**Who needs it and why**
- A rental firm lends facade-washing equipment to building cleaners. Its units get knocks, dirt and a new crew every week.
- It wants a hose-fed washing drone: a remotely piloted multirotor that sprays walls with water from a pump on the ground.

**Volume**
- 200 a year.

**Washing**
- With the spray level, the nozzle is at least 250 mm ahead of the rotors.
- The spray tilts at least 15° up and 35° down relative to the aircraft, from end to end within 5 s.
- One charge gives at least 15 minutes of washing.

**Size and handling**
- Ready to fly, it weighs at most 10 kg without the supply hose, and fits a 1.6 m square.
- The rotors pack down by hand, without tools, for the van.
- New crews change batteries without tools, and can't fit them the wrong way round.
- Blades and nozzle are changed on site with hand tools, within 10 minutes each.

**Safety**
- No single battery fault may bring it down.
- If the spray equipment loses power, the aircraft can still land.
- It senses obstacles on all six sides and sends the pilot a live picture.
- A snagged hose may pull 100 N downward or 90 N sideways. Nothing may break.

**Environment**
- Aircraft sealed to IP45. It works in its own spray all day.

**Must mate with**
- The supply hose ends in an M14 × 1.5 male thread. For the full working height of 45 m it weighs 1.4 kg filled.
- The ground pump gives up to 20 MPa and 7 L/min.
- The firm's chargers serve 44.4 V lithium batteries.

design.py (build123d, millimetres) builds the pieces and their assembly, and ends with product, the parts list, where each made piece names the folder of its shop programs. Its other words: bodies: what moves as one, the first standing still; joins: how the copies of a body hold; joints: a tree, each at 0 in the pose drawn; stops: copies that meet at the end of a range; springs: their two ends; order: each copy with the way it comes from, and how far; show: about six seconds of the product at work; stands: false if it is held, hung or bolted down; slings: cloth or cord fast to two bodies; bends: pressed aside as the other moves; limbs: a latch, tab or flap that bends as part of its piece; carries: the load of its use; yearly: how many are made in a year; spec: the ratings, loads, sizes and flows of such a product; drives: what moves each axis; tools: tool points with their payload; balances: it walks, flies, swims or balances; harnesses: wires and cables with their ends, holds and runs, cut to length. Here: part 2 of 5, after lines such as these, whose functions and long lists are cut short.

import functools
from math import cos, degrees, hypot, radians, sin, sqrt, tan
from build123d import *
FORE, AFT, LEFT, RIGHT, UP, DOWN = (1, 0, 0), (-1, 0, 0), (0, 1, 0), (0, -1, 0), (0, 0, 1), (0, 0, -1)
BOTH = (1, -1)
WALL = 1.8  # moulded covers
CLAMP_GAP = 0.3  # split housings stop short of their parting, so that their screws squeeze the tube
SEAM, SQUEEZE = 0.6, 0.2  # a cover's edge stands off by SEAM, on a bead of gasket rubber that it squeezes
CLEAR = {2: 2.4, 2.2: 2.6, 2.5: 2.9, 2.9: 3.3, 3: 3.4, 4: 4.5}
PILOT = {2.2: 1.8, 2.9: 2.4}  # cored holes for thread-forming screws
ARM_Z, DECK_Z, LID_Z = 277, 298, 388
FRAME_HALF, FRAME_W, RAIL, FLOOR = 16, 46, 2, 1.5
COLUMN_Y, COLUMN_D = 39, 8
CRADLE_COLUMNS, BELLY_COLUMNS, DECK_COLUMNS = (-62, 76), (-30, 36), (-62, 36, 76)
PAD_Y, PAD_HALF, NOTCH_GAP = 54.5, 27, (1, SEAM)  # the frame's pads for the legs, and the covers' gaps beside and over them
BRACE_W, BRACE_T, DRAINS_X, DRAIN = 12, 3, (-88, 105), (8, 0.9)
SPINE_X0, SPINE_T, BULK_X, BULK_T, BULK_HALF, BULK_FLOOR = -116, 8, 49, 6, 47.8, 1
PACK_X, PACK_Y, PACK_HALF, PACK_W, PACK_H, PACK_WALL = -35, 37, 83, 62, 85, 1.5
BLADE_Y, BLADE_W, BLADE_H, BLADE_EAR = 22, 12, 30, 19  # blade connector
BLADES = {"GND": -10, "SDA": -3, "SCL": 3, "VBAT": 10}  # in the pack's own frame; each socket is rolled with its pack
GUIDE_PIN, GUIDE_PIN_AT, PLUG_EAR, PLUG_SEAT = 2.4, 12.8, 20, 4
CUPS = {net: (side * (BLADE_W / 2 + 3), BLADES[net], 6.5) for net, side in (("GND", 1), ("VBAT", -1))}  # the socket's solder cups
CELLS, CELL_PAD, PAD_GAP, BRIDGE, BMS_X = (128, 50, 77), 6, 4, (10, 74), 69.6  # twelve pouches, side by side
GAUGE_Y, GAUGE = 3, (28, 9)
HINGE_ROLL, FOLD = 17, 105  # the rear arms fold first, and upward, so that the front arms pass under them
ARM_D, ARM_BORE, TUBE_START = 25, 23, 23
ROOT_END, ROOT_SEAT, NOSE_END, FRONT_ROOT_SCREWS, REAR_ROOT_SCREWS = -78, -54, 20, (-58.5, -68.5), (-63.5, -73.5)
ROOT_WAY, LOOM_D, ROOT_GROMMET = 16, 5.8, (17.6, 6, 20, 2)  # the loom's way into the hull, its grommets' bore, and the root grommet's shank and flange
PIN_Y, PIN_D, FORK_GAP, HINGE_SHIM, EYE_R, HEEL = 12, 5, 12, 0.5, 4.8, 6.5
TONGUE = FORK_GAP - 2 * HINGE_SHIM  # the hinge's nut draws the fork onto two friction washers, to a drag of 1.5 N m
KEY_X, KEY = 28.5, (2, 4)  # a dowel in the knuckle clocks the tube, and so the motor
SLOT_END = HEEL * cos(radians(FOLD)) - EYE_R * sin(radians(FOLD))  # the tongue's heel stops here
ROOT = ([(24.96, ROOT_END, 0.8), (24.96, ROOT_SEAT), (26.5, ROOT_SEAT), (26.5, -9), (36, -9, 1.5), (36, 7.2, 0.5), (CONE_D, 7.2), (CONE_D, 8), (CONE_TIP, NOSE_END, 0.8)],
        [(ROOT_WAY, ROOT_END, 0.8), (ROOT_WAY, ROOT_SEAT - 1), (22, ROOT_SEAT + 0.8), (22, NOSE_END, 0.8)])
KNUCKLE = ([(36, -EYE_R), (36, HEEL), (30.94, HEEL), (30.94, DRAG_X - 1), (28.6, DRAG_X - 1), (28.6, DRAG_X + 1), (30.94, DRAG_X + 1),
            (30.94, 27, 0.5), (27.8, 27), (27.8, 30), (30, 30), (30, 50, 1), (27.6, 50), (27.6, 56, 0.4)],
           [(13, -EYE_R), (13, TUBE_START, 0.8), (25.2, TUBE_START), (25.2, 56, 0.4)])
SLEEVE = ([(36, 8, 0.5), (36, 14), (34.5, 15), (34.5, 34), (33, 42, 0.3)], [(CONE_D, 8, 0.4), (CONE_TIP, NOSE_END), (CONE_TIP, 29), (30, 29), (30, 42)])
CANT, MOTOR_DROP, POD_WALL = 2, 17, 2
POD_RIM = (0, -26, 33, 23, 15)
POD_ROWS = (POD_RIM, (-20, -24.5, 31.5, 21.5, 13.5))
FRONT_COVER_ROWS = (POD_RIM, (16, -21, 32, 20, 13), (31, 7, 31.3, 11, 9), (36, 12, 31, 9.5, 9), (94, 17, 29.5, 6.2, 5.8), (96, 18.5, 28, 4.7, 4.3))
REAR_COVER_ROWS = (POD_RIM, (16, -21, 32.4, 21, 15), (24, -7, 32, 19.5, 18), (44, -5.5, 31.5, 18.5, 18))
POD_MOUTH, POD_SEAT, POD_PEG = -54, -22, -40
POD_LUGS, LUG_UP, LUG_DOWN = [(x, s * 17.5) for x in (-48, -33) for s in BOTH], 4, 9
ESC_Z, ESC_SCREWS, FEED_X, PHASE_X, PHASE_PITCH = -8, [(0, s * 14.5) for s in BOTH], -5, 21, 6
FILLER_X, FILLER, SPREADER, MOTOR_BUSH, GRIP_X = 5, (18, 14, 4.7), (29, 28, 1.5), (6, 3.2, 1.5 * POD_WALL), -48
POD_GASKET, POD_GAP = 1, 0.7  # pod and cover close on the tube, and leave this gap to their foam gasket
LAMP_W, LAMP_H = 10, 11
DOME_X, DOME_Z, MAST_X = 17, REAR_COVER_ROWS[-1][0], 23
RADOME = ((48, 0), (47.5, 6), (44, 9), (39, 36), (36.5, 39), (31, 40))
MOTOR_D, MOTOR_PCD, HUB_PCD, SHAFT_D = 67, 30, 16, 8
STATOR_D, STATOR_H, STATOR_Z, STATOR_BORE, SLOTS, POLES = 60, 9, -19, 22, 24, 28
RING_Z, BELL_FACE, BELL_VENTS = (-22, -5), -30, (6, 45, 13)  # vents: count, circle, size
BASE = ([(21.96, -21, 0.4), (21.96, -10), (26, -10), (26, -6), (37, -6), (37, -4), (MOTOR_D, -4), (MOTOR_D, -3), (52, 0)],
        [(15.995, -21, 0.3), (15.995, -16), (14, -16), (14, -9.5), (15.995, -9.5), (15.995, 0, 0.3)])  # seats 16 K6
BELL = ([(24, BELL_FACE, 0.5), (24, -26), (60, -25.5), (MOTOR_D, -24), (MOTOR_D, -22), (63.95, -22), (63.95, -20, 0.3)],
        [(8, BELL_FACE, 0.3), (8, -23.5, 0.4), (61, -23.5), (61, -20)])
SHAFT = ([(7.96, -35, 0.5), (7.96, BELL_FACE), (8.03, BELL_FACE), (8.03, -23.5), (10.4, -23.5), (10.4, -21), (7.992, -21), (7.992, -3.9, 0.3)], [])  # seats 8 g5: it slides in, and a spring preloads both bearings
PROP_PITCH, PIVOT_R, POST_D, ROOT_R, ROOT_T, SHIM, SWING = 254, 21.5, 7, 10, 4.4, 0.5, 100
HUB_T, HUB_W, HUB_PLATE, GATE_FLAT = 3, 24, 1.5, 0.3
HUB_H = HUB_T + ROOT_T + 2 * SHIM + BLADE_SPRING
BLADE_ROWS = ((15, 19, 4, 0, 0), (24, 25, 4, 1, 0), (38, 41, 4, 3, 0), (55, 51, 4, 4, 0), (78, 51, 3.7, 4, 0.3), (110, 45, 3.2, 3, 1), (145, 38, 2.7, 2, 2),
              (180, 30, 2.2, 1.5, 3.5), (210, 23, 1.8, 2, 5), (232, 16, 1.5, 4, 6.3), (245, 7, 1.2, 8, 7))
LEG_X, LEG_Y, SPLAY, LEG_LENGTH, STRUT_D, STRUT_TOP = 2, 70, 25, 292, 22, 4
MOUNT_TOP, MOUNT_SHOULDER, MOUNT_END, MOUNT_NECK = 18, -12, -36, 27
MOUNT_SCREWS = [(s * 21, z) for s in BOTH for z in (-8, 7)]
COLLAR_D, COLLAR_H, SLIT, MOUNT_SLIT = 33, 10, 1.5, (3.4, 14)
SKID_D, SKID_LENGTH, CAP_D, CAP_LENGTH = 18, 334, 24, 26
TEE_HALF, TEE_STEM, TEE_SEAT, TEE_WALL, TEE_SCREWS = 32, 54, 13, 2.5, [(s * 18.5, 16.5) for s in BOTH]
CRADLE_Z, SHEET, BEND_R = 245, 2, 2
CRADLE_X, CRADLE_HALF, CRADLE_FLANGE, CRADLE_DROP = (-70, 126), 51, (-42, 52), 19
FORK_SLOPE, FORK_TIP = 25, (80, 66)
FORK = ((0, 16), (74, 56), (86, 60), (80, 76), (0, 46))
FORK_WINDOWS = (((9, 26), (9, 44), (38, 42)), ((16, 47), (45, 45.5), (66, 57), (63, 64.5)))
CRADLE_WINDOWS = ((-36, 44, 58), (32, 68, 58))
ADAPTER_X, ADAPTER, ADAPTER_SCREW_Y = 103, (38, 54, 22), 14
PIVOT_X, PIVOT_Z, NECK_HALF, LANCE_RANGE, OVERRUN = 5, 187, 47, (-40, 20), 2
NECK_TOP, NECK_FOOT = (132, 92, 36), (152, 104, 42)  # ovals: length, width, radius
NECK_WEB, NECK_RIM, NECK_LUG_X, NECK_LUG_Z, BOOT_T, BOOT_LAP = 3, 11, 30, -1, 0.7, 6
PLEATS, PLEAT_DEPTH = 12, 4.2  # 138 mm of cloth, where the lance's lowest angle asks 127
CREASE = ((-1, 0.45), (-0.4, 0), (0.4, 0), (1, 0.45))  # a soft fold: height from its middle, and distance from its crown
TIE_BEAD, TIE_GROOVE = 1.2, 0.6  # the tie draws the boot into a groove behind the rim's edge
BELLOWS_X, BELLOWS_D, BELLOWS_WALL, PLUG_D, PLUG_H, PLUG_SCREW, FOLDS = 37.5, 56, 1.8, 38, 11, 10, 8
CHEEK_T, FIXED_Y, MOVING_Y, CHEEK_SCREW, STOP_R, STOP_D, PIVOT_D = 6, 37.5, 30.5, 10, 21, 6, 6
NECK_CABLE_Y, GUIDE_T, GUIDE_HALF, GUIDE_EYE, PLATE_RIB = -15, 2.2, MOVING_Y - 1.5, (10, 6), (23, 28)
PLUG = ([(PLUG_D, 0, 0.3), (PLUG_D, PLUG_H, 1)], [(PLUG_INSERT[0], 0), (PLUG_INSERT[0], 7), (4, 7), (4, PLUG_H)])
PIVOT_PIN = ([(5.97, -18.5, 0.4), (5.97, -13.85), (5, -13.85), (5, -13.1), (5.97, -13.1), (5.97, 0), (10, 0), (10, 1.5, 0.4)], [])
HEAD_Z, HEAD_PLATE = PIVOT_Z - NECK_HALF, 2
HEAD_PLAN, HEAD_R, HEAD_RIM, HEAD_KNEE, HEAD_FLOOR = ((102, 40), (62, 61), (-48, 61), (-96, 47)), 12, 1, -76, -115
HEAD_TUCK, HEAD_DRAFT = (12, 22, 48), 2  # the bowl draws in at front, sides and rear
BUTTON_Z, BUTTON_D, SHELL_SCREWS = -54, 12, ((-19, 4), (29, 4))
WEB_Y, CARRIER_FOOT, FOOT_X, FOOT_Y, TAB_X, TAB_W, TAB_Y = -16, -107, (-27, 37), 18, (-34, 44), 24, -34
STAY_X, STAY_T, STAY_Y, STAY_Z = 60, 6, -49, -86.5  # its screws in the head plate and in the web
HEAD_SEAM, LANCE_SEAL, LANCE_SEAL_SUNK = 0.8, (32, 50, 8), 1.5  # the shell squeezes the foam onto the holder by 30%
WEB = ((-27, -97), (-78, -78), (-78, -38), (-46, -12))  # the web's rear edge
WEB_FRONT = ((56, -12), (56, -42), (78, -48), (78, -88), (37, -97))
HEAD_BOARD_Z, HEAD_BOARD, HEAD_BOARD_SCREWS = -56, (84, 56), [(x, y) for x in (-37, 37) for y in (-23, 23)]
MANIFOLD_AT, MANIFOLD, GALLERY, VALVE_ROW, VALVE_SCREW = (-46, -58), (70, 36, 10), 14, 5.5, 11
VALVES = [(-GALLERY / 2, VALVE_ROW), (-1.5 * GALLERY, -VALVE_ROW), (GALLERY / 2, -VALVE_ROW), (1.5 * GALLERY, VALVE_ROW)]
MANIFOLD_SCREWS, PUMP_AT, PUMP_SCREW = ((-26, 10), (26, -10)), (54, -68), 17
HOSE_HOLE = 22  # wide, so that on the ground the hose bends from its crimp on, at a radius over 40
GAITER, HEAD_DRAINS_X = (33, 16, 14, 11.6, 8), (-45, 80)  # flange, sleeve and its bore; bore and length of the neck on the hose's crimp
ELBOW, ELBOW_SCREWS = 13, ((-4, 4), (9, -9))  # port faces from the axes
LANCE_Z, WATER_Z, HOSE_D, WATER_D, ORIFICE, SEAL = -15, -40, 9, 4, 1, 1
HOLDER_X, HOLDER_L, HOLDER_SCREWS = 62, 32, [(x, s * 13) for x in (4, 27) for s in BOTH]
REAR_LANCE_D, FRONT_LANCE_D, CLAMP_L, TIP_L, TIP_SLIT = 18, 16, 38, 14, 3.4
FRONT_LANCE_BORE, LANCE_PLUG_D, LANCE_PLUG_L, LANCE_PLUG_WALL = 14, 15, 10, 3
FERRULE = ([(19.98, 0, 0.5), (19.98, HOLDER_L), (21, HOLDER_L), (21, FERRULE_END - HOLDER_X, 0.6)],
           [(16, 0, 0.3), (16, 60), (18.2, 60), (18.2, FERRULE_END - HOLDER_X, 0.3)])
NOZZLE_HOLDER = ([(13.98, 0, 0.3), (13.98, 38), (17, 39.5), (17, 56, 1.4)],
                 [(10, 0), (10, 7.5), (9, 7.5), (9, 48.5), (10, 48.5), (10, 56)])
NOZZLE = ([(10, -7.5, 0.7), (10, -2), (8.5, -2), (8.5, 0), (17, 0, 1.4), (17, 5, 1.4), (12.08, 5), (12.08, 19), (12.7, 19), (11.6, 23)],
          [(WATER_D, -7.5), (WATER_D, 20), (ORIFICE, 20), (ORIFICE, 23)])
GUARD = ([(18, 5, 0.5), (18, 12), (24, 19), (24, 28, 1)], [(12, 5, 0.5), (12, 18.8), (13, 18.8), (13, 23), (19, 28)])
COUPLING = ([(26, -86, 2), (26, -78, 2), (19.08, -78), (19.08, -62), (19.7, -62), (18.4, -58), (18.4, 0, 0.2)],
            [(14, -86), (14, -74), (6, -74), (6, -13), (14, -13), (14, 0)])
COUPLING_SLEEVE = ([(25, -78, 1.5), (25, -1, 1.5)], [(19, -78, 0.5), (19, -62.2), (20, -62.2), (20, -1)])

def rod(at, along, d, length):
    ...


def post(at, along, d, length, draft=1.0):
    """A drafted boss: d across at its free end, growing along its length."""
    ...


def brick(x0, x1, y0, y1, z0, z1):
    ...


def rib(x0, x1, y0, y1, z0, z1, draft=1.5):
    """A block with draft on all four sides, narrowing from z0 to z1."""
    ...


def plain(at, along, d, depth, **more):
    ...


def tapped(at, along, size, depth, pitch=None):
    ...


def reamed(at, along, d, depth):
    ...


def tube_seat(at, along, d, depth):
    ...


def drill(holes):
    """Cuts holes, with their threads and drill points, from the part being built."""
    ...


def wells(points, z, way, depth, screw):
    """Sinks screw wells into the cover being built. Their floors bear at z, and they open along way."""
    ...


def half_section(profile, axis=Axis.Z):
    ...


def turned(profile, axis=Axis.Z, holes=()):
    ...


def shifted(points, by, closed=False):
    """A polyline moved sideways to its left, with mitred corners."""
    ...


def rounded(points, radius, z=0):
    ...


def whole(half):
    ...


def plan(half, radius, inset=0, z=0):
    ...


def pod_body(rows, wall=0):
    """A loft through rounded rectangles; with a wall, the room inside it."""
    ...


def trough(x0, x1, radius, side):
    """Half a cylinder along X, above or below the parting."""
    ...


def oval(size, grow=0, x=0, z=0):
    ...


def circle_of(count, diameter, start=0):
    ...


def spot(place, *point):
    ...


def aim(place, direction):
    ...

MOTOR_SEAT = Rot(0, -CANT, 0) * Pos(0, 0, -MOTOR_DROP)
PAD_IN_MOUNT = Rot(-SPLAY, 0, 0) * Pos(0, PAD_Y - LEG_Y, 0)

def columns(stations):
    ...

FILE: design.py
def make_pack_plug():
    with BuildPart() as plug:
        with BuildSketch():
            RectangleRounded(BLADE_W, BLADE_H, 2)
        extrude(amount=BMS_X - PACK_HALF)
        with BuildSketch(Plane.XY.offset(-PLUG_SEAT)):
            RectangleRounded(8, 2 * PLUG_EAR + 7, 3)
            with GridLocations(0, 2 * PLUG_EAR, 1, 2):
                Circle(PILOT[2.2] / 2, mode=Mode.SUBTRACT)
        extrude(amount=-6)
        add([brick(-3.2, 3.2, y - 0.5, y + 0.5, -9, 0) for y in BLADES.values()], mode=Mode.SUBTRACT)  # its sprung contacts lie on the blades
        add([rod((0, s * GUIDE_PIN_AT, 0), DOWN, GUIDE_PIN + 0.1, 12) for s in BOTH], mode=Mode.SUBTRACT)
    return plug.part


def make_pack_socket():
    with BuildPart() as socket:
        with BuildSketch(Plane.XY.offset(-BULK_T - 1)):
            RectangleRounded(BLADE_W, BLADE_H, 2.2)
        extrude(amount=BULK_T + 13)
        with BuildSketch():
            RectangleRounded(BLADE_W, 2 * BLADE_EAR + 8, 3)
            with GridLocations(0, 2 * BLADE_EAR, 1, 2):
                Circle(CLEAR[3] / 2, mode=Mode.SUBTRACT)
        extrude(amount=2)
        add([brick(-3, 3, y - 0.5, y + 0.5, -BULK_T - 9, 0) for y in BLADES.values()])
        chamfer(socket.edges().group_by(Axis.Z)[0], 0.35)
        add([Pos(0, s * GUIDE_PIN_AT) * turned(([(GUIDE_PIN, -BULK_T - 12, 0.9), (GUIDE_PIN, 0)], [])) for s in BOTH])
        for x, y, z in CUPS.values():
            add([brick(0, x, y - 0.5, y + 0.5, z - 2, z + 2), rod((x, y - 3, z), LEFT, 4.4, 6)])
    return socket.part


def make_gauge():
    with BuildPart() as gauge:
        with BuildSketch():
            RectangleRounded(*GAUGE, 3)
        extrude(amount=0.6)
        add([rod((x, 0, 0), UP, 2, 0.9) for x in (-10, -6, -2, 2)] + [rod((9, 0, 0), UP, 6, 1.1), brick(-8, 8, -2, 2, -5.5, 0)])
    return gauge.part


# ---------------------------------------------------------------- arms

def radial(x, angle, radius):
    """A point on a cylinder about X, turned from Z, and the way inward from it."""
    turn = Rot(angle, 0, 0)
    return spot(turn, x, 0, radius), aim(turn, DOWN)


ROOT_HOLES = [tapped(*radial(x, angle, ARM_D / 2), 3, 6) for roll, stations in ((0, FRONT_ROOT_SCREWS), (HINGE_ROLL, REAR_ROOT_SCREWS)) for x in stations for angle in (roll, 180 - roll)]
PIN_SEAT, PIN_FLAT = 11.5, 6
ROOT_PIN_HOLE = reamed((0, PIN_Y, PIN_SEAT), DOWN, PIN_D, 2 * PIN_SEAT + 1)
KNUCKLE_PIN_HOLE = reamed((0, PIN_Y, TONGUE / 2), DOWN, PIN_D, TONGUE + 1)
KEY_HOLE = reamed((KEY_X, 13.9, 0), RIGHT, KEY[0], 3)


def make_arm_root():
    with BuildPart() as root:
        revolve(half_section(ROOT, Axis.X), Axis.X)
        with BuildSketch(Plane.XZ):  # slot for the tongue, with relieved corners
            with Locations((SLOT_END, 0)):
                Rectangle(40, FORK_GAP, align=(Align.MIN, Align.CENTER))
            with Locations((SLOT_END + 1.2, 0)), GridLocations(0, FORK_GAP - 2.4, 1, 2):
                Circle(2.2)
        extrude(amount=-20, mode=Mode.SUBTRACT)
        add([brick(-PIN_FLAT, PIN_FLAT, PIN_Y - PIN_FLAT, 20, s * PIN_SEAT, s * 20) for s in BOTH], mode=Mode.SUBTRACT)  # flats for the bolt's head and nut
        fillet([e for e in root.edges().filter_by(Axis.Z) if abs(abs(e.center().X) - PIN_FLAT) < 0.01 and abs(e.center().Y - PIN_Y + PIN_FLAT) < 0.01], 2.2)
        drill([ROOT_PIN_HOLE, *ROOT_HOLES])
    return root.part


def make_knuckle():
    with BuildPart() as knuckle:
        with BuildSketch():
            with Locations((0, PIN_Y)):
                Circle(EYE_R)
                Rectangle(NOSE_END + 1, 2 * EYE_R, align=(Align.MIN, Align.CENTER))
        extrude(amount=TONGUE / 2, both=True)
        add(brick(NOSE_END + 0.05, 60, -20, 20, -20, 20))
        revolve(half_section(KNUCKLE, Axis.X), Axis.X, mode=Mode.INTERSECT)
        drill([KNUCKLE_PIN_HOLE, KEY_HOLE])
    return knuckle.part


HINGE_SHOULDER, HINGE_THREAD = 22, 7


def make_hinge_pin():
    """A shoulder screw whose shoulder ends inside the fork, so that its nut can squeeze."""
    shank = [(4, -HINGE_SHOULDER - HINGE_THREAD, 0.4), (4, -HINGE_SHOULDER), (PIN_D - 0.03, -HINGE_SHOULDER), (PIN_D - 0.03, 0)]
    with BuildPart() as pin:
        revolve(half_section(([*shank, (9, 0), (9, 3, 0.4)], [])), Axis.Z)
        with BuildSketch(Plane.XY.offset(3)):
            RegularPolygon(1.5, 6, major_radius=False)
        extrude(amount=-2, mode=Mode.SUBTRACT)
    return pin.part


def make_hinge_nut():
    with BuildPart() as nut:
        with BuildSketch():
            RegularPolygon(3.5, 6, major_radius=False)
        extrude(amount=3.2)
        add(Solid.make_cone(3.3, 2.8, 1.8, Plane.XY.offset(3.2)))
        add(rod((0, 0, 0), UP, 4, 5), mode=Mode.SUBTRACT)
    return nut.part


def make_lock_sleeve():
    return turned(SLEEVE, Axis.X)


def make_root_grommet():
    """Shuts the hull off from the open hinge. Its flange bears on the root's end, against the loom's pull when the arm folds."""
    d, length, flange, thick = ROOT_GROMMET
    return turned(([(flange, -thick, 0.5), (flange, 0), (d, 0), (d, length, 1)], [(LOOM_D, -thick), (LOOM_D, length)]))


def make_drag_ring():
    """An O-ring under the sleeve's skirt, which keeps the sleeve from shaking loose."""
    with BuildPart() as ring:
        Torus(14.9, 0.75)
    return ring.part


def tube(d, bore, length):
    with BuildPart() as piece:
        with BuildSketch():
            Circle(d / 2)
            Circle(bore / 2, mode=Mode.SUBTRACT)
        extrude(amount=length)
    return piece.part


def make_arm_tube(reach, roll):
    with BuildPart() as arm:
        with BuildSketch(Plane.YZ.offset(TUBE_START)):
            Circle(ARM_D / 2)
            Circle(ARM_BORE / 2, mode=Mode.SUBTRACT)
        extrude(amount=reach + POD_SEAT - TUBE_START)
        add(rod((reach + POD_PEG, 0, 0), DOWN, 4.2, ARM_D), mode=Mode.SUBTRACT)  # takes the pod's peg
        notch = brick(TUBE_START, KEY_X + KEY[0], 0, ARM_D, -KEY[0] / 2 - 0.03, KEY[0] / 2 + 0.03)
        add([Rot(angle, 0, 0) * notch for angle in (roll, 180 - roll)], mode=Mode.SUBTRACT)  # take the left or the right knuckle's dowel
    return arm.part


def below_motor_seat(lift=0):
    return MOTOR_SEAT * brick(-60, 60, -40, 40, -20, lift)


def pod_room(rows, side, wall=POD_WALL):
    room = pod_body(rows, wall)
    return room.cut(below_motor_seat(1.5 * wall)) if side < 0 else room


def pod_openings(side):
    """The tube's seat, the wires' way, and the lamp's notch."""
    lamp = Face(Wire.make_polygon([(POD_RIM[2] - 6, y, side * z) for y, z in ((-LAMP_W / 2, 0), (LAMP_W / 2, 0), (LAMP_W / 2 - 1, LAMP_H), (1 - LAMP_W / 2, LAMP_H))]))
    return [trough(POD_MOUTH - 2, POD_SEAT, ARM_D / 2, side), trough(POD_SEAT - 1, POD_SEAT + 6, ARM_BORE / 2 - 1, side), Solid.extrude(lamp, (9, 0, 0))]


def pod_half(rows, side):
    with BuildPart() as half:
        add(pod_body(rows))
        if side < 0:
            add(below_motor_seat(), mode=Mode.SUBTRACT)
        add(trough(POD_MOUTH, POD_SEAT + 2, ARM_D / 2 + 2.4, side))
        add(rib(POD_LUGS[0][0], POD_SEAT + 4, -18.5, 18.5, 0, side * 2.4))
        high = LUG_UP if side > 0 else LUG_DOWN
        add([post((x, y, side * high), (0, 0, -side), 6.8, high, 2) for x, y in POD_LUGS])
        add(pod_room(rows, side), mode=Mode.SUBTRACT)
        add(pod_openings(side), mode=Mode.SUBTRACT)
        add([post((x, y, 0), (0, 0, side), CLEAR[2.9] if side > 0 else PILOT[2.9] - 0.1, high, 0.6) for x, y in POD_LUGS], mode=Mode.SUBTRACT)
        add(Pos(POD_MOUTH, 0) * Rot(0, side, 0) * brick(-5, 0, -20, 20, -20, 20), mode=Mode.SUBTRACT)  # draft of the mouth
    return half.part


MOTOR_SCREWS = circle_of(4, MOTOR_PCD, 45)


def make_pod():
    with BuildPart() as pod:
        add(pod_half(POD_ROWS, -1))
        add(brick(-60, 40, -30, 30, -POD_GAP, 0), mode=Mode.SUBTRACT)
        add(post((POD_PEG, 0, 1.5 - ARM_D / 2), DOWN, 3.9, 2.5))  # clocks the pod on its tube
        for x, y in ESC_SCREWS:
            add(post((x, y, ESC_Z), DOWN, 4.8, 7))
            add(rod((x, y, ESC_Z), DOWN, PILOT[2.2], 6), mode=Mode.SUBTRACT)
        with BuildSketch(Plane.XY.offset(ESC_Z - 3)):
            with Locations(*[spot(MOTOR_SEAT, x, y, 1.5)[:2] for x, y in MOTOR_SCREWS]):
                Circle(MOTOR_BUSH[0] / 2 + 0.08)
            with Locations((PHASE_X + 1, 0)):
                SlotCenterToCenter(PHASE_PITCH, 7, 90)
        extrude(amount=-10, mode=Mode.SUBTRACT)
    return pod.part


def make_heat_spreader():
    """Bears the motor's screws, and leads the controller's heat through their bushes to the motor's base, in the rotor's wash."""
    with BuildPart() as spreader:
        with BuildSketch():
            RectangleRounded(*SPREADER[:2], 3.5)
            with Locations(*MOTOR_SCREWS):
                Circle(1.6, mode=Mode.SUBTRACT)
            with Locations(*ESC_SCREWS):
                Circle(3.2, mode=Mode.SUBTRACT)
        extrude(amount=SPREADER[2])
    return spreader.part


def make_pod_gasket():
    """One side of the pod's parting, from the tube to the lamp."""
    _, x0, x1, half, radius = POD_RIM
    rim = ((x1, half), (x0, half))
    with BuildPart() as gasket:
        with BuildSketch():
            add(plan(rim, radius))
            with Locations((POD_LUGS[0][0], 0)):
                Rectangle(POD_SEAT + 4 - POD_LUGS[0][0], 37, align=(Align.MIN, Align.CENTER))
            with Locations(*POD_LUGS):
                Circle(3.4)
                Circle(CLEAR[2.9] / 2, mode=Mode.SUBTRACT)
            add(plan(rim, radius, POD_WALL), mode=Mode.SUBTRACT)
            Rectangle(60, ARM_D, align=(Align.MAX, Align.CENTER), mode=Mode.SUBTRACT)
            with Locations((0, LAMP_W / 2)):
                Rectangle(120, 40, align=(Align.CENTER, Align.MAX), mode=Mode.SUBTRACT)
        extrude(amount=POD_GASKET, dir=UP)
    return gasket.part


def make_front_pod_cover():
    return pod_half(FRONT_COVER_ROWS, 1)


def make_rear_pod_cover():
    with BuildPart() as cover:
        add(pod_half(REAR_COVER_ROWS, 1))
        with BuildSketch(Plane.XY.offset(DOME_Z)), Locations((DOME_X, 0)):  # antenna screws and leads
            Circle(5)
            with GridLocations(0, 22, 1, 2):
                Circle(CLEAR[2.5] / 2)
        extrude(amount=-3, mode=Mode.SUBTRACT)
    return cover.part


def radome_body(wall=0):
    line = shifted([(d / 2, z) for d, z in RADOME] + [(0, RADOME[-1][1])], wall)
    return Solid.revolve(Face(Wire.make_polygon([(r, 0, z) for r, z in [(0, 0), (line[0][0], 0), *line[1:]]])), 360, Axis.Z)


def make_radome():
    with BuildPart() as dome:
        add(radome_body())
        add(radome_body(1.5), mode=Mode.SUBTRACT)
    return dome.part


def make_lamp_lens():
    w, h = LAMP_W / 2 - 0.1, LAMP_H - 0.2
    with BuildPart() as lens:
        with BuildSketch():
            Polygon((w, 0), (w - 1, h), (1 - w, h), (-w, 0), (1 - w, -h), (w - 1, -h), align=None)
        extrude(amount=3)
    return lens.part


def make_position_antenna():
    with BuildPart() as antenna:
        revolve(half_section(([(44.7, 0), (44.7, 2.5), (30, 2.5), (30, 33, 2)], [])), Axis.Z)
        add([rod((0, s * 11, 0), UP, 2.5, 5) for s in BOTH], mode=Mode.SUBTRACT)
    return antenna.part


def make_link_antenna():
    return turned(([(5, -60), (5, 0)], []))


# ---------------------------------------------------------------- motors and propellers

BASE_HOLES = [tapped((x, y, 0), DOWN, 3, 7) for x, y in MOTOR_SCREWS] + [plain((PHASE_X + 2, 0, 0), DOWN, 8, 5, flat=True)]
BELL_HOLES = ([tapped((x, y, BELL_FACE), UP, 3, 7.5) for x, y in circle_of(2, HUB_PCD, 90)]
              + [plain((x, y, -26), UP, BELL_VENTS[2], 3, flat=True) for x, y in circle_of(*BELL_VENTS[:2])])
SHAFT_HOLE = tapped((0, 0, SHAFT[0][-1][1]), DOWN, 4, 8)


def make_motor_base():
    return turned(BASE, holes=BASE_HOLES)


def make_bell():
    return turned(BELL, holes=BELL_HOLES)


def make_motor_shaft():
    return turned(SHAFT, holes=[SHAFT_HOLE])


def make_stator_core():
    with BuildPart() as core:
        with BuildSketch():
            Circle(STATOR_D / 2)
            Circle(STATOR_D / 2 - 1.2, mode=Mode.SUBTRACT)
            with PolarLocations(STATOR_D / 2, SLOTS, 180 / SLOTS):
                Rectangle(4, 1.8, mode=Mode.SUBTRACT)
            with PolarLocations(24.5, SLOTS):
                Rectangle(9.6, 2.4)
            Circle(20.5)
            with PolarLocations(15.8, 8):
                Circle(2.8, mode=Mode.SUBTRACT)
            Circle(STATOR_BORE / 2, mode=Mode.SUBTRACT)
        extrude(amount=STATOR_H)
    return core.part


def make_winding():
    with BuildPart() as winding:
        with Locations((0, 0, STATOR_H / 2)), PolarLocations(24.7, SLOTS):
            Box(7.4, 5.2, STATOR_H + 4)
            Box(7.4, 2.4, STATOR_H, mode=Mode.SUBTRACT)
        add(Pos(0, 0, STATOR_H + 1) * tube(45, 39, 1.5))
    return winding.part


def make_magnet_ring():
    with BuildPart() as ring:
        add(Pos(0, 0, RING_Z[0]) * tube(MOTOR_D, 64, RING_Z[1] - RING_Z[0]))
        with Locations((0, 0, STATOR_Z + STATOR_H / 2)), PolarLocations(STATOR_D / 2 + 1.3, POLES):
            Box(2, 5.4, STATOR_H + 1)
    return ring.part


HUB_SCREWS, BLADE_POSTS = circle_of(2, HUB_PCD, 90), circle_of(2, 2 * PIVOT_R)
HUB_HOLES = ([reamed((0, 0, -HUB_H), UP, SHAFT_D, HUB_H + 1)] + [plain((x, y, -HUB_H), UP, 3.2, HUB_H) for x, y in HUB_SCREWS]
             + [tapped((x, y, -HUB_H), UP, 3, HUB_H + 1) for x, y in BLADE_POSTS])


def make_hub():
    stop = PIVOT_R - (ROOT_R - HUB_W / 2 * cos(radians(SWING))) / sin(radians(SWING))  # the blades' necks meet the block's corners
    with BuildPart() as hub:
        with BuildSketch():
            SlotOverall(2 * PIVOT_R + 18, HUB_W)
        extrude(amount=-HUB_T)
        with BuildSketch():
            Rectangle(2 * stop, HUB_W)
            with Locations(*BLADE_POSTS):
                Circle(POST_D / 2 - 0.05)
        extrude(amount=-HUB_H)
        drill(HUB_HOLES)
    return hub.part


def make_spring_washer(d, bore, thick, high):
    """A curved washer, drawn a little higher than the gap that it presses in."""
    with BuildPart() as washer:
        with BuildSketch(Plane.XZ):
            with BuildLine():
                for lift in (0, thick):
                    ThreePointArc((-d / 2, lift), (0, high - thick + lift), (d / 2, lift))
                for s in BOTH:
                    Line((s * d / 2, 0), (s * d / 2, thick))
            make_face()
        extrude(amount=d, both=True)
        add(tube(d - 0.02, bore, high + 1), mode=Mode.INTERSECT)
    return washer.part


def make_hub_plate():
    with BuildPart() as plate:
        with BuildSketch():
            SlotOverall(2 * PIVOT_R + 18, HUB_W)
            with Locations(*HUB_SCREWS, *BLADE_POSTS):
                Circle(CLEAR[3] / 2, mode=Mode.SUBTRACT)
        extrude(amount=HUB_PLATE)
    return plate.part


def blade_point(row, hand, share, side=0):
    """A point of a blade section, at that share of the chord from the leading edge: on the mean line, or on the upper or lower skin."""
    span, chord, thick, sweep, rise = row
    blend = min((span - BLADE_ROWS[0][0]) / 30, 1)
    slope = min(PROP_PITCH / (radians(360) * (span + PIVOT_R)), 0.42) * blend
    ahead = (0.5 - share) * chord - sweep
    s = min(max(share, 0), 1)
    skin = (thick - 0.3) * 1.3 * sqrt(s) * (1 - s) + 0.4 * sqrt(s)
    return span, hand * ahead, rise + slope * ahead + 0.14 * chord * s * (1 - s) * blend + side * skin


def blade(hand):
    """hand 1 turns anticlockwise, seen from above."""
    shares = (1, 0.8, 0.6, 0.4, 0.24, 0.12, 0.04, 0.01)
    sections = []
    for row in BLADE_ROWS:
        points = [blade_point(row, hand, s, 1) for s in shares] + [blade_point(row, hand, 0)] + [blade_point(row, hand, s, -1) for s in shares[::-1]]
        run = [1 - sqrt(s) for s in shares] + [1] + [1 + sqrt(s) for s in shares[::-1]]
        sections.append(Wire([Edge.make_spline([Vector(p) for p in points], parameters=run), Edge.make_line(points[-1], points[0])]))
    with BuildPart() as piece:
        with BuildSketch():
            Circle(ROOT_R)
            Rectangle(BLADE_ROWS[0][0] + 1, 2 * ROOT_R, align=(Align.MIN, Align.CENTER))
            Circle(POST_D / 2 + 0.05, mode=Mode.SUBTRACT)
            with Locations((-ROOT_R, 0)):
                Rectangle(2 * GATE_FLAT, ROOT_R, mode=Mode.SUBTRACT)
        extrude(amount=ROOT_T / 2, both=True)
        add(Solid.make_loft(sections))
    return piece.part


def make_ccw_blade():
    return blade(1)


def make_cw_blade():
    with BuildPart() as piece:
        mirror(blade(1), Plane.XZ)
    return piece.part


# ---------------------------------------------------------------- legs

MOUNT_FLANGE = 3.5
MOUNT_HOLES = [plain(spot(PAD_IN_MOUNT, x, 22, z), aim(PAD_IN_MOUNT, RIGHT), d, depth, flat=flat)
               for d, depth, flat in ((6.5, 22 - MOUNT_FLANGE, True), (CLEAR[3], 23, False)) for x, z in MOUNT_SCREWS]
MOUNT_BORE = tube_seat((0, 0, MOUNT_END), UP, STRUT_D + 0.04, STRUT_TOP - MOUNT_END)

def make_leg_mount():
    with BuildPart() as mount:
        wing = [(7, 15), (15, 7), (18, -2), (PAD_HALF, -7), (PAD_HALF, -36)]
        extrude(rounded([*wing[::-1], *((-x, y) for x, y in wing)], 7, MOUNT_SHOULDER), MOUNT_TOP - MOUNT_SHOULDER, UP)
        add(rod((0, 0, MOUNT_END), UP, MOUNT_NECK, MOUNT_SHOULDER - MOUNT_END))
        add([PAD_IN_MOUNT * brick(-40, 40, -30, 0, -40, 40), PAD_IN_MOUNT * brick(-40, 40, -10, 60, FRAME_HALF + 1, 50)], mode=Mode.SUBTRACT)
        add(brick(-MOUNT_SLIT[0] / 2, MOUNT_SLIT[0] / 2, -20, 20, MOUNT_END, MOUNT_END + MOUNT_SLIT[1]), mode=Mode.SUBTRACT)  # slit under the collar
        drill([MOUNT_BORE, *MOUNT_HOLES])
    return mount.part


def pinch(x, half, stations, slit=SLIT):
    """Screw holes across a slit in the plane y = 0: clear on the left, tapped on the right."""
    return [h for z in stations for h in (plain((x, half, z), RIGHT, 3.2, half - slit / 2 + 0.2, flat=True), tapped((x, half, z), RIGHT, 3, 2 * half + 1))]


COLLAR_LUG = COLLAR_D / 2 + 4.5
COLLAR_HOLES, COLLAR_BORE = pinch(COLLAR_LUG, 6, [COLLAR_H / 2]), tube_seat((0, 0, COLLAR_H), DOWN, MOUNT_NECK + 0.04, COLLAR_H + 1)


def slit_ring(outside, lug, length):
    """A ring with a slit lug toward +X."""
    with BuildPart() as ring:
        with BuildSketch() as outline:
            Circle(outside / 2)
            RectangleRounded(lug + 4, 12, 1.5, align=(Align.MIN, Align.CENTER))
            fillet([v for v in outline.vertices() if abs(hypot(v.X, v.Y) - outside / 2) < 0.01 and abs(abs(v.Y) - 6) < 0.01], 4.2)
        extrude(amount=length)
        add(brick(0, lug + 5, -SLIT / 2, SLIT / 2, 0, length), mode=Mode.SUBTRACT)
    return ring.part


def make_leg_collar():
    with BuildPart() as collar:
        add(slit_ring(COLLAR_D, COLLAR_LUG, COLLAR_H))
        drill([COLLAR_BORE, *COLLAR_HOLES])
    return collar.part


def tee_body(wall):
    """The half tee about its two tubes, grown by a wall; the strut lies along Y."""
    past = 2 * (wall < TEE_WALL)
    seat_y = TEE_SEAT - wall
    stem = [(0, 0), (SKID_D / 2 + wall - 0.6, 0), (SKID_D / 2 + wall * 1.6, seat_y), (STRUT_D / 2 + wall, seat_y + 0.1 + wall), (STRUT_D / 2 + wall, TEE_STEM + past), (0, TEE_STEM + past)]
    socket = Solid.revolve(Face(Wire.make_polygon([(-r, y, 0) for r, y in stem])), 180, Axis.Y)
    return socket.fuse(trough(-TEE_HALF - past, TEE_HALF + past, SKID_D / 2 + wall, 1))


def make_tee_half():
    with BuildPart() as tee:
        add(tee_body(TEE_WALL))
        with BuildSketch():
            Polygon((-TEE_HALF + 1, 10), (TEE_HALF - 1, 10), (12.5, 36), (-12.5, 36), align=None)
        extrude(amount=2)
        add([post((x, y, high), DOWN, 7, high, 2) for (x, y), high in zip(TEE_SCREWS, (LUG_UP, LUG_DOWN))])
        add([tee_body(0), brick(-40, 40, -20, 60, 0, CLAMP_GAP)], mode=Mode.SUBTRACT)
        add([post((x, y, 0), UP, holes[2.9] - 0.1, LUG_DOWN, 0.6) for (x, y), holes in zip(TEE_SCREWS, (CLEAR, PILOT))], mode=Mode.SUBTRACT)
    return tee.part


def make_skid_cap():
    with BuildPart() as cap:
        revolve(half_section(([(CAP_D - 2, 0), (CAP_D, 8), (CAP_D - 0.6, CAP_LENGTH)], [])), Axis.Z)
        fillet(cap.edges().sort_by(Axis.Z)[-1], 4)
        add(rod((0, 0, 0), UP, SKID_D - 0.5, CAP_LENGTH - 3), mode=Mode.SUBTRACT)
    return cap.part


# ---------------------------------------------------------------- cradle and neck

def bend(place, width, angle):
    """A sheet's bend: it leaves the place along X, the sheet lying below Z = 0, and curls downward."""
    section = Face(Wire.make_polygon([(0, -width / 2, 0), (0, width / 2, 0), (0, width / 2, -SHEET), (0, -width / 2, -SHEET)]))
    return place * Solid.revolve(section, angle, Axis((0, 0, -SHEET - BEND_R), LEFT))


def past_bend(place, angle):
    return place * Pos(0, 0, -SHEET - BEND_R) * Rot(0, angle, 0) * Pos(0, 0, SHEET + BEND_R)


CRADLE_EDGE, FLANGE_L = CRADLE_HALF - SHEET - BEND_R, CRADLE_FLANGE[1] - CRADLE_FLANGE[0]
FLANGE_ROOTS = [Pos(PIVOT_X, s * CRADLE_EDGE) * Rot(0, 0, s * 90) for s in BOTH]
FORK_PLACE = past_bend(Pos(CRADLE_X[1], 0), FORK_SLOPE)


def cradle_web():
    with BuildSketch() as web:
        Polygon(*whole([(CRADLE_X[1], FORK[-1][1]), (CRADLE_FLANGE[1], CRADLE_EDGE), (CRADLE_X[0], CRADLE_EDGE)]), align=None)
        fillet(web.vertices().group_by(Axis.X)[0], 6)
        for x, length, width in CRADLE_WINDOWS:
            with Locations((x, 0)):
                RectangleRounded(length, width, 8, mode=Mode.SUBTRACT)
        with Locations(*columns(CRADLE_COLUMNS), *[(ADAPTER_X, s * ADAPTER_SCREW_Y) for s in BOTH]):
            Circle(CLEAR[3] / 2, mode=Mode.SUBTRACT)
    return web.face()


def cradle_flange():
    with BuildSketch() as flange:
        Rectangle(CRADLE_DROP - SHEET - BEND_R, FLANGE_L, align=(Align.MIN, Align.CENTER))
        fillet(flange.vertices().group_by(Axis.X)[-1], 6)
        with Locations((CRADLE_Z - SHEET - BEND_R - (PIVOT_Z + NECK_HALF + NECK_LUG_Z), 0)), GridLocations(0, 2 * NECK_LUG_X, 1, 2):
            Circle(CLEAR[4] / 2, mode=Mode.SUBTRACT)
    return flange.face()


def cradle_fork(side):
    """One lattice arm of the camera mount ahead of the module."""
    turn = lambda points: [(x, side * y) for x, y in points][::side]
    with BuildSketch() as fork:
        Polygon(*turn(FORK), align=None)
        fillet([v for v in fork.vertices() if v.X > 1], 4)
        for window in FORK_WINDOWS:
            add(rounded(turn(window), 1.5), mode=Mode.SUBTRACT)
        with Locations((FORK_TIP[0] - 3, side * FORK_TIP[1])):
            Circle(4, mode=Mode.SUBTRACT)
    return fork.face()


def make_cradle():
    with BuildPart() as cradle:
        extrude(cradle_web(), SHEET, DOWN)
        for root, s in zip(FLANGE_ROOTS, BOTH):
            add(bend(root, FLANGE_L, 90))
            add(past_bend(root, 90) * Solid.extrude(cradle_flange(), (0, 0, -SHEET)))
            add(bend(Pos(CRADLE_X[1], s * (FORK[0][1] + FORK[-1][1]) / 2), FORK[-1][1] - FORK[0][1], FORK_SLOPE))
            add(FORK_PLACE * Solid.extrude(cradle_fork(s), (0, 0, -SHEET)))
    return cradle.part


SPACER = ([(COLUMN_D, 0, 0.4), (COLUMN_D, ARM_Z - FRAME_HALF - CRADLE_Z, 0.4)], [(3.2, 0), (3.2, ARM_Z - FRAME_HALF - CRADLE_Z)])


def make_cradle_spacer():
    return turned(SPACER)


def make_damper_ball():
    return turned(([(11, -19), (11, -17), (8, -16), (13, -14), (15, -10.5), (14, -6), (11, -SHEET), (8, -SHEET), (8, 0), (11, 0), (10, 2)], [(4, -19), (4, 2)]))


def make_adapter():
    with BuildPart() as adapter:
        with BuildSketch():
            RectangleRounded(*ADAPTER[:2], 2)
        extrude(amount=-ADAPTER[2])
        chamfer(adapter.edges().group_by(Axis.Z)[0], 1.5)
        with Locations((0, 0, -ADAPTER[2])), GridLocations(5, 0, 6, 1):
            Box(2, ADAPTER[1], 4, mode=Mode.SUBTRACT)
        add([rod((0, s * ADAPTER_SCREW_Y, 0), DOWN, 3, 7) for s in BOTH], mode=Mode.SUBTRACT)
    return adapter.part


def neck_holes(cheek_y, z, depth):
    """What the neck plate and the head plate both carry, about the pivot's X."""
    screws = [(s * CHEEK_SCREW, k * (cheek_y + CHEEK_T / 2)) for s in BOTH for k in BOTH] + [(s * BELLOWS_X + k * PLUG_SCREW, 0) for s in BOTH for k in BOTH]
    sizes = [(p, CLEAR[3]) for p in screws] + [((s * BELLOWS_X, 0), 9.5) for s in BOTH] + [((0, NECK_CABLE_Y), 8)]
    return [plain((PIVOT_X + x, y, z), DOWN, d, depth) for (x, y), d in sizes]


NECK_SIDE = CRADLE_HALF - SHEET - 0.15
NECK_PLATE_HOLES = neck_holes(FIXED_Y, NECK_WEB, NECK_WEB) + [tapped((PIVOT_X + k * NECK_LUG_X, s * NECK_SIDE, NECK_LUG_Z), (0, -s, 0), 4, 9) for s in BOTH for k in BOTH]
HEAD_PLATE_HOLES = neck_holes(MOVING_Y, 0, HEAD_PLATE) + [plain((x, y, 0), DOWN, CLEAR[3], HEAD_PLATE) for x, y in [(STAY_X, STAY_Y)] + [(x, TAB_Y) for x in TAB_X] + [(HOLDER_X + x, y) for x, y in HOLDER_SCREWS]]


def make_neck_plate():
    with BuildPart() as plate:
        extrude(oval(NECK_TOP, x=PIVOT_X, z=-NECK_RIM), TIE_BEAD, UP)
        extrude(oval(NECK_TOP, -TIE_GROOVE, PIVOT_X, -NECK_RIM), NECK_RIM, UP)
        extrude(oval(NECK_TOP, NECK_SIDE - NECK_TOP[1] / 2, PIVOT_X, NECK_WEB), NECK_WEB + NECK_RIM - BOOT_LAP, DOWN)
        with BuildSketch() as pocket:
            add(oval(NECK_TOP, -2, PIVOT_X))
            with Locations((PIVOT_X, 0)), GridLocations(2 * NECK_LUG_X, NECK_TOP[1], 2, 2):
                SlotOverall(22, 9, 90, mode=Mode.SUBTRACT)
            fillet([v for v in pocket.vertices() if abs(abs(abs(v.X - PIVOT_X) - NECK_LUG_X) - 4.5) < 0.01 and abs(v.Y) > 42], 3.2)
        extrude(amount=-NECK_RIM, mode=Mode.SUBTRACT)
        drill(NECK_PLATE_HOLES)
    return plate.part


def make_head_plate():
    with BuildPart() as plate:
        extrude(plan(HEAD_PLAN, HEAD_R, WALL + HEAD_SEAM), HEAD_PLATE, DOWN)
        with BuildSketch() as collar:  # collar for the boot, and two ribs from the cheeks to the lance holder
            add(oval(NECK_FOOT))
            add(oval(NECK_FOOT, -1.6), mode=Mode.SUBTRACT)
            with Locations(*[(PIVOT_X - 2 * CHEEK_SCREW, s * sum(PLATE_RIB) / 2) for s in BOTH]):
                RectangleRounded(NECK_FOOT[0], PLATE_RIB[1] - PLATE_RIB[0], 2, align=(Align.MIN, Align.CENTER))
            add(oval(NECK_FOOT), mode=Mode.INTERSECT)
            fillet([v for v in collar.face().inner_wires()[0].vertices() if v.X > 0 and round(abs(v.Y), 2) in PLATE_RIB], 6.2)
        extrude(amount=BOOT_LAP)
        drill(HEAD_PLATE_HOLES)
    return plate.part


# The cheeks lie flat in their own frames, with the pivot at the origin and Y up.
FIXED_CHEEK_HOLES = ([reamed((0, 0, CHEEK_T), DOWN, PIVOT_D, CHEEK_T + 1), reamed((0, STOP_R, CHEEK_T), DOWN, STOP_D - 0.02, CHEEK_T + 1)]
                     + [tapped((s * CHEEK_SCREW, NECK_HALF, CHEEK_T / 2), RIGHT, 3, 8) for s in BOTH])
MOVING_CHEEK_HOLES = [reamed((0, 0, CHEEK_T), DOWN, 8, CHEEK_T + 1)] + [tapped((s * CHEEK_SCREW, -NECK_HALF, CHEEK_T / 2), LEFT, 3, 9) for s in BOTH]


def make_fixed_cheek():
    with BuildPart() as cheek:
        with BuildSketch() as outline:
            Polygon((-7, -8), (7, -8), (15, NECK_HALF), (-15, NECK_HALF), align=None)
            fillet(outline.vertices().group_by(Axis.Y)[0], 6)
        extrude(amount=CHEEK_T)
        drill(FIXED_CHEEK_HOLES)
    return cheek.part


def make_moving_cheek():
    first, sweep_angle = 90 - LANCE_RANGE[1] - OVERRUN, LANCE_RANGE[1] - LANCE_RANGE[0] + 2 * OVERRUN
    with BuildPart() as cheek:
        with BuildSketch() as outline:
            Polygon((-15, -NECK_HALF), (15, -NECK_HALF), (9, -4), (21, 28), (-9, 32), (-29, 17), (-9, -4), align=None)
            fillet([v for v in outline.vertices() if v.Y > -NECK_HALF], 7)
            with BuildLine():
                track = CenterArc((0, 0), STOP_R, first, sweep_angle)
            SlotArc(track, STOP_D + 4.4, mode=Mode.SUBTRACT)
            with Locations((0, -23)):
                SlotOverall(22, 11, 90, mode=Mode.SUBTRACT)
        extrude(amount=CHEEK_T)
        drill(MOVING_CHEEK_HOLES)
    return cheek.part


def make_pivot_pin():
    return turned(PIVOT_PIN)


PLUG_HOLES = [tapped((s * PLUG_SCREW, 0, 0), UP, 3, 7) for s in BOTH]


def make_bellows_plug():
    return turned(PLUG, holes=PLUG_HOLES)


def bellows_line(grow=0):
    """The inner skin as (diameter, z); the wall stands outside it."""
    step = (2 * NECK_HALF - 2 * PLUG_H - 2) / (2 * FOLDS)
    folds = [(BELLOWS_D - 2 * BELLOWS_WALL if k % 2 else PLUG_D, PLUG_H + 1 + k * step) for k in range(2 * FOLDS + 1)]
    return [(d + grow, z) for d, z in [(PLUG_D, 0), *folds, (PLUG_D, 2 * NECK_HALF)]]


def make_bellows():
    return turned((bellows_line(2 * BELLOWS_WALL), bellows_line()))


def make_bellows_guide():
    """Rides on the pivot pins' ends and holds both bellows by their middle waists, against buckling."""
    waist, crest = bellows_line(2 * BELLOWS_WALL)[1:3]
    bore = waist[0] + (crest[0] - waist[0]) * GUIDE_T / 2 / (crest[1] - waist[1])
    with BuildPart() as guide:
        with BuildSketch(Plane.XY.offset(-GUIDE_T / 2)):
            SlotCenterToCenter(2 * BELLOWS_X, 2 * GUIDE_HALF)
            with GridLocations(2 * BELLOWS_X, 0, 2, 1):
                Circle(bore / 2, mode=Mode.SUBTRACT)
            with Locations((0, NECK_CABLE_Y)):
                Circle(4.5, mode=Mode.SUBTRACT)
        extrude(amount=GUIDE_T)
        for s in BOTH:
            add(rod((0, s * GUIDE_HALF, 0), (0, -s, 0), *GUIDE_EYE))
            add(rod((0, s * GUIDE_HALF, 0), (0, -s, 0), PIVOT_D + 0.3, GUIDE_EYE[1] - 1.2), mode=Mode.SUBTRACT)
    return guide.part


def make_boot_tie():
    with BuildPart() as tie:
        with BuildSketch():
            add(oval(NECK_TOP, BOOT_T - TIE_GROOVE + 1))
            with Locations((TIE_GROOVE - NECK_TOP[0] / 2 - BOOT_T - 2, 0)):
                Rectangle(3, 5)
            add(oval(NECK_TOP, BOOT_T - TIE_GROOVE - 0.1), mode=Mode.SUBTRACT)
        extrude(amount=1.8, both=True)
    return tie.part


def boot_body(grow, past=0):
    """The pleated cloth sleeve's shape, from the head's collar up to the neck plate. Its profile is (z, growth)."""
    top, count = 2 * NECK_HALF - NECK_RIM, 2 * PLEATS
    waist = lambda t: 1 - 4.5 * (1 - t)  # clear of the bellows
    pleats = [(BOOT_LAP + (top - BOOT_LAP) * k / count + z, waist(k / count) + (PLEAT_DEPTH - back if k % 2 else back)) for k in range(1, count) for z, back in CREASE]
    cuff = [*[(top + z, back) for z, back in CREASE[:2]], (top + TIE_BEAD, 0), (top + TIE_BEAD + TIE_GROOVE, -TIE_GROOVE), (top + BOOT_LAP + past, -TIE_GROOVE)]
    rings = [(min(max((z - BOOT_LAP) / (top - BOOT_LAP - 2), 0), 1), z, more) for z, more in shifted([(-past, 0), (BOOT_LAP, 0), *pleats, *cuff], grow)]
    return Solid.make_loft([oval([a + (b - a) * t for a, b in zip(NECK_FOOT, NECK_TOP)], more, PIVOT_X * t, z).outer_wire() for t, z, more in rings], True)


def make_boot():
    with BuildPart() as boot:
        add(boot_body(BOOT_T + 0.03))
        add(boot_body(0.03, 1), mode=Mode.SUBTRACT)
    return boot.part


# ---------------------------------------------------------------- spray head

@functools.cache
def head_body(wall=0):
    """A faceted upper part on a rounded bowl."""
    def ring(angle):
        front, side, rear = ((tuck - wall) * (1 - cos(radians(angle))) for tuck in HEAD_TUCK)
        (x0, y0), (x1, y1), (x2, y2), (x3, y3) = HEAD_PLAN
        half = ((x0 - front, y0 - side * 0.7), (x1 - front, y1 - side), (x2 + rear * 0.6, y2 - side), (x3 + rear, y3 - side * 0.8))
        return plan(half, HEAD_R + HEAD_DRAFT, wall + HEAD_DRAFT, HEAD_KNEE + (HEAD_FLOOR - HEAD_KNEE + wall) * sin(radians(angle)) / sin(radians(80))).outer_wire()
    rim = plan(HEAD_PLAN, HEAD_R, wall, HEAD_RIM).outer_wire()
    return Solid.make_loft([ring(8), rim], True).fuse(Solid.make_loft([ring(angle) for angle in (80, 62, 44, 26, 8)]))


def lance_notch():
    """Open to the rim, for the lance and the hose under it."""
    half = [(HEAD_RIM + 8, 12), (LANCE_Z - 9, 11), (LANCE_Z - 16, 6), (WATER_Z - 6.5, 5.4)]
    return Plane(origin=(HEAD_PLAN[0][0] - 6, 0, 0), x_dir=UP, z_dir=FORE).location * Solid.extrude(rounded(whole(half), 4), (0, 0, 10))


SHELL_HOLES = [plain((HEAD_PLAN[-1][0], 0, BUTTON_Z), FORE, BUTTON_D + 0.2, 5)]


def make_head_shell(holes=SHELL_HOLES):
    seat_z = CARRIER_FOOT - SHEET
    with BuildPart() as shell:
        add(head_body())
        add(head_body(WALL), mode=Mode.SUBTRACT)
        add([lance_notch(), rod((PIVOT_X, 0, HEAD_FLOOR - 1), UP, 27, 4)], mode=Mode.SUBTRACT)
        wells(SHELL_SCREWS, seat_z, DOWN, seat_z - HEAD_FLOOR, 3)
        with BuildSketch(Plane.XY.offset(HEAD_FLOOR)), Locations(*[(x, 0) for x in HEAD_DRAINS_X]):  # drains
            SlotOverall(*DRAIN, 90)
        extrude(amount=WALL + 1, mode=Mode.SUBTRACT)
        drill(holes)
    return shell.part


CARRIER_TOP, TAB_END = -HEAD_PLATE, TAB_Y - 7
WEB_HOLES = ([((MANIFOLD_AT[0] - x, MANIFOLD_AT[1] + z), CLEAR[3]) for x, z in MANIFOLD_SCREWS] + [((PIVOT_X + x, WATER_Z + z), CLEAR[3]) for x, z in ELBOW_SCREWS]
             + [((PUMP_AT[0] + s * PUMP_SCREW, PUMP_AT[1]), CLEAR[3]) for s in BOTH] + [((STAY_X, STAY_Z), CLEAR[3])]
             + [((x, HEAD_BOARD_Z + z), 4.2) for x, z in HEAD_BOARD_SCREWS] + [((-12, -91), 14)])
TAB_ROOTS = [Plane(origin=(x, WEB_Y, CARRIER_TOP - SHEET - BEND_R), x_dir=UP, z_dir=LEFT).location for x in TAB_X]
FOOT_ROOT = Plane(origin=(PIVOT_X, WEB_Y - SHEET, CARRIER_FOOT + BEND_R), x_dir=DOWN, z_dir=RIGHT).location


def carrier_web():
    """Drawn with X forward and Y up."""
    top, low = CARRIER_TOP - SHEET - BEND_R, CARRIER_FOOT + BEND_R
    (a, b), (c, d) = ((x + TAB_W / 2, x - TAB_W / 2) for x in TAB_X[::-1])
    with BuildSketch() as web:
        Polygon((FOOT_X[0], low), (FOOT_X[1], low), *WEB_FRONT[::-1], (a, top), (b, top), (b, top - 6), (b - 8, top - 18), (c + 8, top - 18), (c, top - 6), (c, top), (d, top), *WEB[::-1], align=None)
        fillet([v for v in web.vertices() if low + 1 < v.Y < top - 1], 3)
        for at, size in WEB_HOLES:
            with Locations(at):
                Circle(size / 2, mode=Mode.SUBTRACT)
    return web.face()


def carrier_tab():
    start = WEB_Y - SHEET - BEND_R
    with BuildSketch() as tab:
        Rectangle(start - TAB_END, TAB_W, align=(Align.MIN, Align.CENTER))
        fillet(tab.vertices().group_by(Axis.X)[-1], 4)
        with Locations((start - TAB_Y, 0)):
            Circle(2.1, mode=Mode.SUBTRACT)
    return tab.face()


def carrier_foot():
    """Carries the shell, and takes the hose's side pull through the gaiter."""
    start = WEB_Y + BEND_R
    with BuildSketch() as foot:
        Rectangle(FOOT_Y - start, FOOT_X[1] - FOOT_X[0], align=(Align.MIN, Align.CENTER))
        fillet(foot.vertices().group_by(Axis.X)[-1], 4)
        with Locations((-start, 0)):
            Circle(HOSE_HOLE / 2, mode=Mode.SUBTRACT)
        with Locations(*[(y - start, x - PIVOT_X) for x, y in SHELL_SCREWS]):
            Circle(2.1, mode=Mode.SUBTRACT)
    return foot.face()


def make_carrier():
    with BuildPart() as carrier:
        extrude(Plane.XZ.offset(-WEB_Y) * carrier_web(), SHEET, RIGHT)
        for root, width, flange in [(root, TAB_W, carrier_tab()) for root in TAB_ROOTS] + [(FOOT_ROOT, FOOT_X[1] - FOOT_X[0], carrier_foot())]:
            add(bend(root, width, 90))
            add(past_bend(root, 90) * Solid.extrude(flange, (0, 0, -SHEET)))
    return carrier.part


# The stay lies flat in its own frame: X left, Y up.
STAY_HOLES = [tapped((STAY_Y, CARRIER_TOP, 0), RIGHT, 3, 7), tapped((WEB_Y - SHEET, STAY_Z, 0), AFT, 3, 7)]


def make_carrier_stay():
    """Braces the carrier's foot to the head plate, against a side pull of the hose."""
    web = WEB_Y - SHEET
    with BuildPart() as stay:
        with BuildSketch(Plane.XY.offset(-STAY_T / 2)) as outline:
            Polygon((STAY_Y + 4, CARRIER_TOP), (STAY_Y - 4, CARRIER_TOP), (STAY_Y - 4, CARRIER_TOP - 12), (web - 11, STAY_Z - 4), (web, STAY_Z - 4), (web, STAY_Z + 4),
                    (web - 8, STAY_Z + 7), (STAY_Y + 4, CARRIER_TOP - 16), align=None)
            fillet([v for v in outline.vertices() if v.X < web - 1 and v.Y < CARRIER_TOP - 1], 4.2)
        extrude(amount=STAY_T)
        drill(STAY_HOLES)
    return stay.part


def make_lance_seal():
    """Shuts the shell's notch round lance and hose; X points down. The hose is pressed in through the slit."""
    wide, high, thick = LANCE_SEAL
    with BuildPart() as seal:
        with BuildSketch():
            with Locations((LANCE_Z + HEAD_PLATE, 0)):
                RectangleRounded(high, wide, 1, align=(Align.MIN, Align.CENTER))
            Circle(FERRULE[0][-1][0] / 2 - SQUEEZE, mode=Mode.SUBTRACT)
            Rectangle(LANCE_Z - WATER_Z, 0.4, align=(Align.MIN, Align.CENTER), mode=Mode.SUBTRACT)
            with Locations((LANCE_Z - WATER_Z, 0)):
                Circle(HOSE_D / 2 - SQUEEZE, mode=Mode.SUBTRACT)
        extrude(amount=thick)
    return seal.part


# The manifold lies on its back, Y up: the middle gallery is the pump's, its neighbours the bellows', and the outer two vent.
def manifold_holes():
    _, high, thick = MANIFOLD
    top, low = (lambda k, s=s: (k * GALLERY, s * high / 2, thick / 2) for s in BOTH)
    galleries = [plain(top(k), RIGHT, 2.5, depth) for k, depth in ((-1, 30), (0, 30), (1, 30), (2, 14))] + [plain(low(-2), LEFT, 2.5, 14)]
    ports = [tapped(end(k), way, 5, 5) for end, way in ((top, RIGHT), (low, LEFT)) for k in (-1, 0, 1)]
    valves = [h for x, y in VALVES for s in BOTH for h in (plain((x + s * GALLERY / 2, y, thick), DOWN, 1.5, thick / 2), tapped((x + s * VALVE_SCREW, y, thick), DOWN, 2, 4.6))]
    return galleries + ports + valves + [tapped((x, y, 0), UP, 3, 6) for x, y in MANIFOLD_SCREWS]


def make_manifold():
    with BuildPart() as manifold:
        with BuildSketch():
            RectangleRounded(*MANIFOLD[:2], 2)
        extrude(amount=MANIFOLD[2])
        drill(manifold_holes())
    return manifold.part


def make_valve():
    with BuildPart() as valve:
        add([brick(-13.4, 13.4, -5, 5, 0, 6), brick(-8, 8, -5, 5, 6, 22)])
        add([hole for s in BOTH for hole in (rod((s * VALVE_SCREW, 0, 0), UP, 2.2, 6), rod((s * GALLERY / 2, 0, 0), UP, 1.5, 4))], mode=Mode.SUBTRACT)
    return valve.part


def make_air_pump():
    with BuildPart() as pump:
        with BuildSketch():
            RectangleRounded(2 * PUMP_SCREW + 8, 28, 4)
            with GridLocations(2 * PUMP_SCREW, 0, 2, 1):
                Circle(1.5, mode=Mode.SUBTRACT)
        extrude(amount=6)
        add([rod((0, 0, 6), UP, 27.6, 31), rod((0, 0, 37), UP, 30, 19), rod((0, 0, 47), FORE, 4, 20)])
    return pump.part


def make_air_elbow():
    with BuildPart() as elbow:
        add([rod((0, 0, -4), UP, 5, 4), rod((0, 0, 0), UP, 8, 12), rod((0, 0, 8), FORE, 6, 10)])
        add([rod((0, 0, -4), UP, 2, 13), rod((0, 0, 8), FORE, 1.8, 10)], mode=Mode.SUBTRACT)
    return elbow.part


ELBOW_HOLES = ([h for at, way in (((0, 0, -ELBOW), UP), ((ELBOW, 0, 0), AFT)) for h in (plain(at, way, WATER_D, ELBOW + 1), tapped(at, way, 10, 7.5, 1))]
               + [tapped((x, WEB_Y, z), LEFT, 3, 4.6) for x, z in ELBOW_SCREWS])


def make_inlet_elbow():
    with BuildPart() as elbow:
        add(brick(-8, ELBOW, WEB_Y, 8, -ELBOW, 8))
        drill(ELBOW_HOLES)
    return elbow.part


COUPLING_FLATS, HOLDER_FLATS = 22, 14


def from_hexagon(profile, flats):
    with BuildPart() as piece:
        with BuildSketch(Plane.XY.offset(profile[0][0][1])):
            RegularPolygon(flats / 2, 6, major_radius=False)
        extrude(amount=profile[0][-1][1] - profile[0][0][1])
        revolve(half_section(profile), Axis.Z, mode=Mode.INTERSECT)
    return piece.part


def make_nozzle_holder():
    return from_hexagon(NOZZLE_HOLDER, HOLDER_FLATS)


def make_nozzle():
    return from_hexagon(NOZZLE, HOLDER_FLATS)


def make_nozzle_guard():
    return turned(GUARD)


def make_hose_coupling():
    return from_hexagon(COUPLING, COUPLING_FLATS)


def make_coupling_sleeve():
    return turned(COUPLING_SLEEVE)


def make_lance_ferrule():
    return turned(FERRULE)


def make_lance_plug():
    """A cup whose bottom lies flush in the lance's tip, and keeps the splash out of the head."""
    with BuildPart() as cup:
        revolve(half_section(([(LANCE_PLUG_D, 0, 1), (LANCE_PLUG_D, LANCE_PLUG_L)], [])), Axis.Z)
        add(rod((0, 0, 0), UP, LANCE_PLUG_D - 2 * LANCE_PLUG_WALL, LANCE_PLUG_L - LANCE_PLUG_WALL), mode=Mode.SUBTRACT)
    return cup.part


# The lance's clamps have their bores along Z; X points down in the holder and the tip clamp, and up in the middle clamp.
HOLDER_TOP, HOLDER_PINCH, CLAMP_LUG = LANCE_Z + HEAD_PLATE, 15, 15.5
HOLDER_BORE = tube_seat((0, 0, HOLDER_L), DOWN, 20, HOLDER_L + 1) | {"lead": 0.3}
HOLDER_HOLES = pinch(HOLDER_PINCH, 6, (10, 21)) + [tapped((HOLDER_TOP, y, x), FORE, 3, 7) for x, y in HOLDER_SCREWS]
CLAMP_BORES = [tube_seat((0, 0, 0), UP, REAR_LANCE_D + 0.04, CLAMP_L / 2), reamed((0, 0, 0), UP, FRONT_LANCE_D + 0.04, CLAMP_L + 1) | {"flat": True}]
CLAMP_MOUTH = tube_seat((0, 0, CLAMP_L), DOWN, FRONT_LANCE_D + 0.04, 1)
CLAMP_HOLES = pinch(CLAMP_LUG, 6, (CLAMP_L / 4, 3 * CLAMP_L / 4))
TIP_GAP = LANCE_Z - WATER_Z
TIP_BORES = [tube_seat((x, 0, 0), UP, d, TIP_L + 1) for x, d in ((0, FRONT_LANCE_D + 0.04), (TIP_GAP, 14.02))]
TIP_HOLES = pinch(13, 6, [TIP_L / 2], TIP_SLIT)
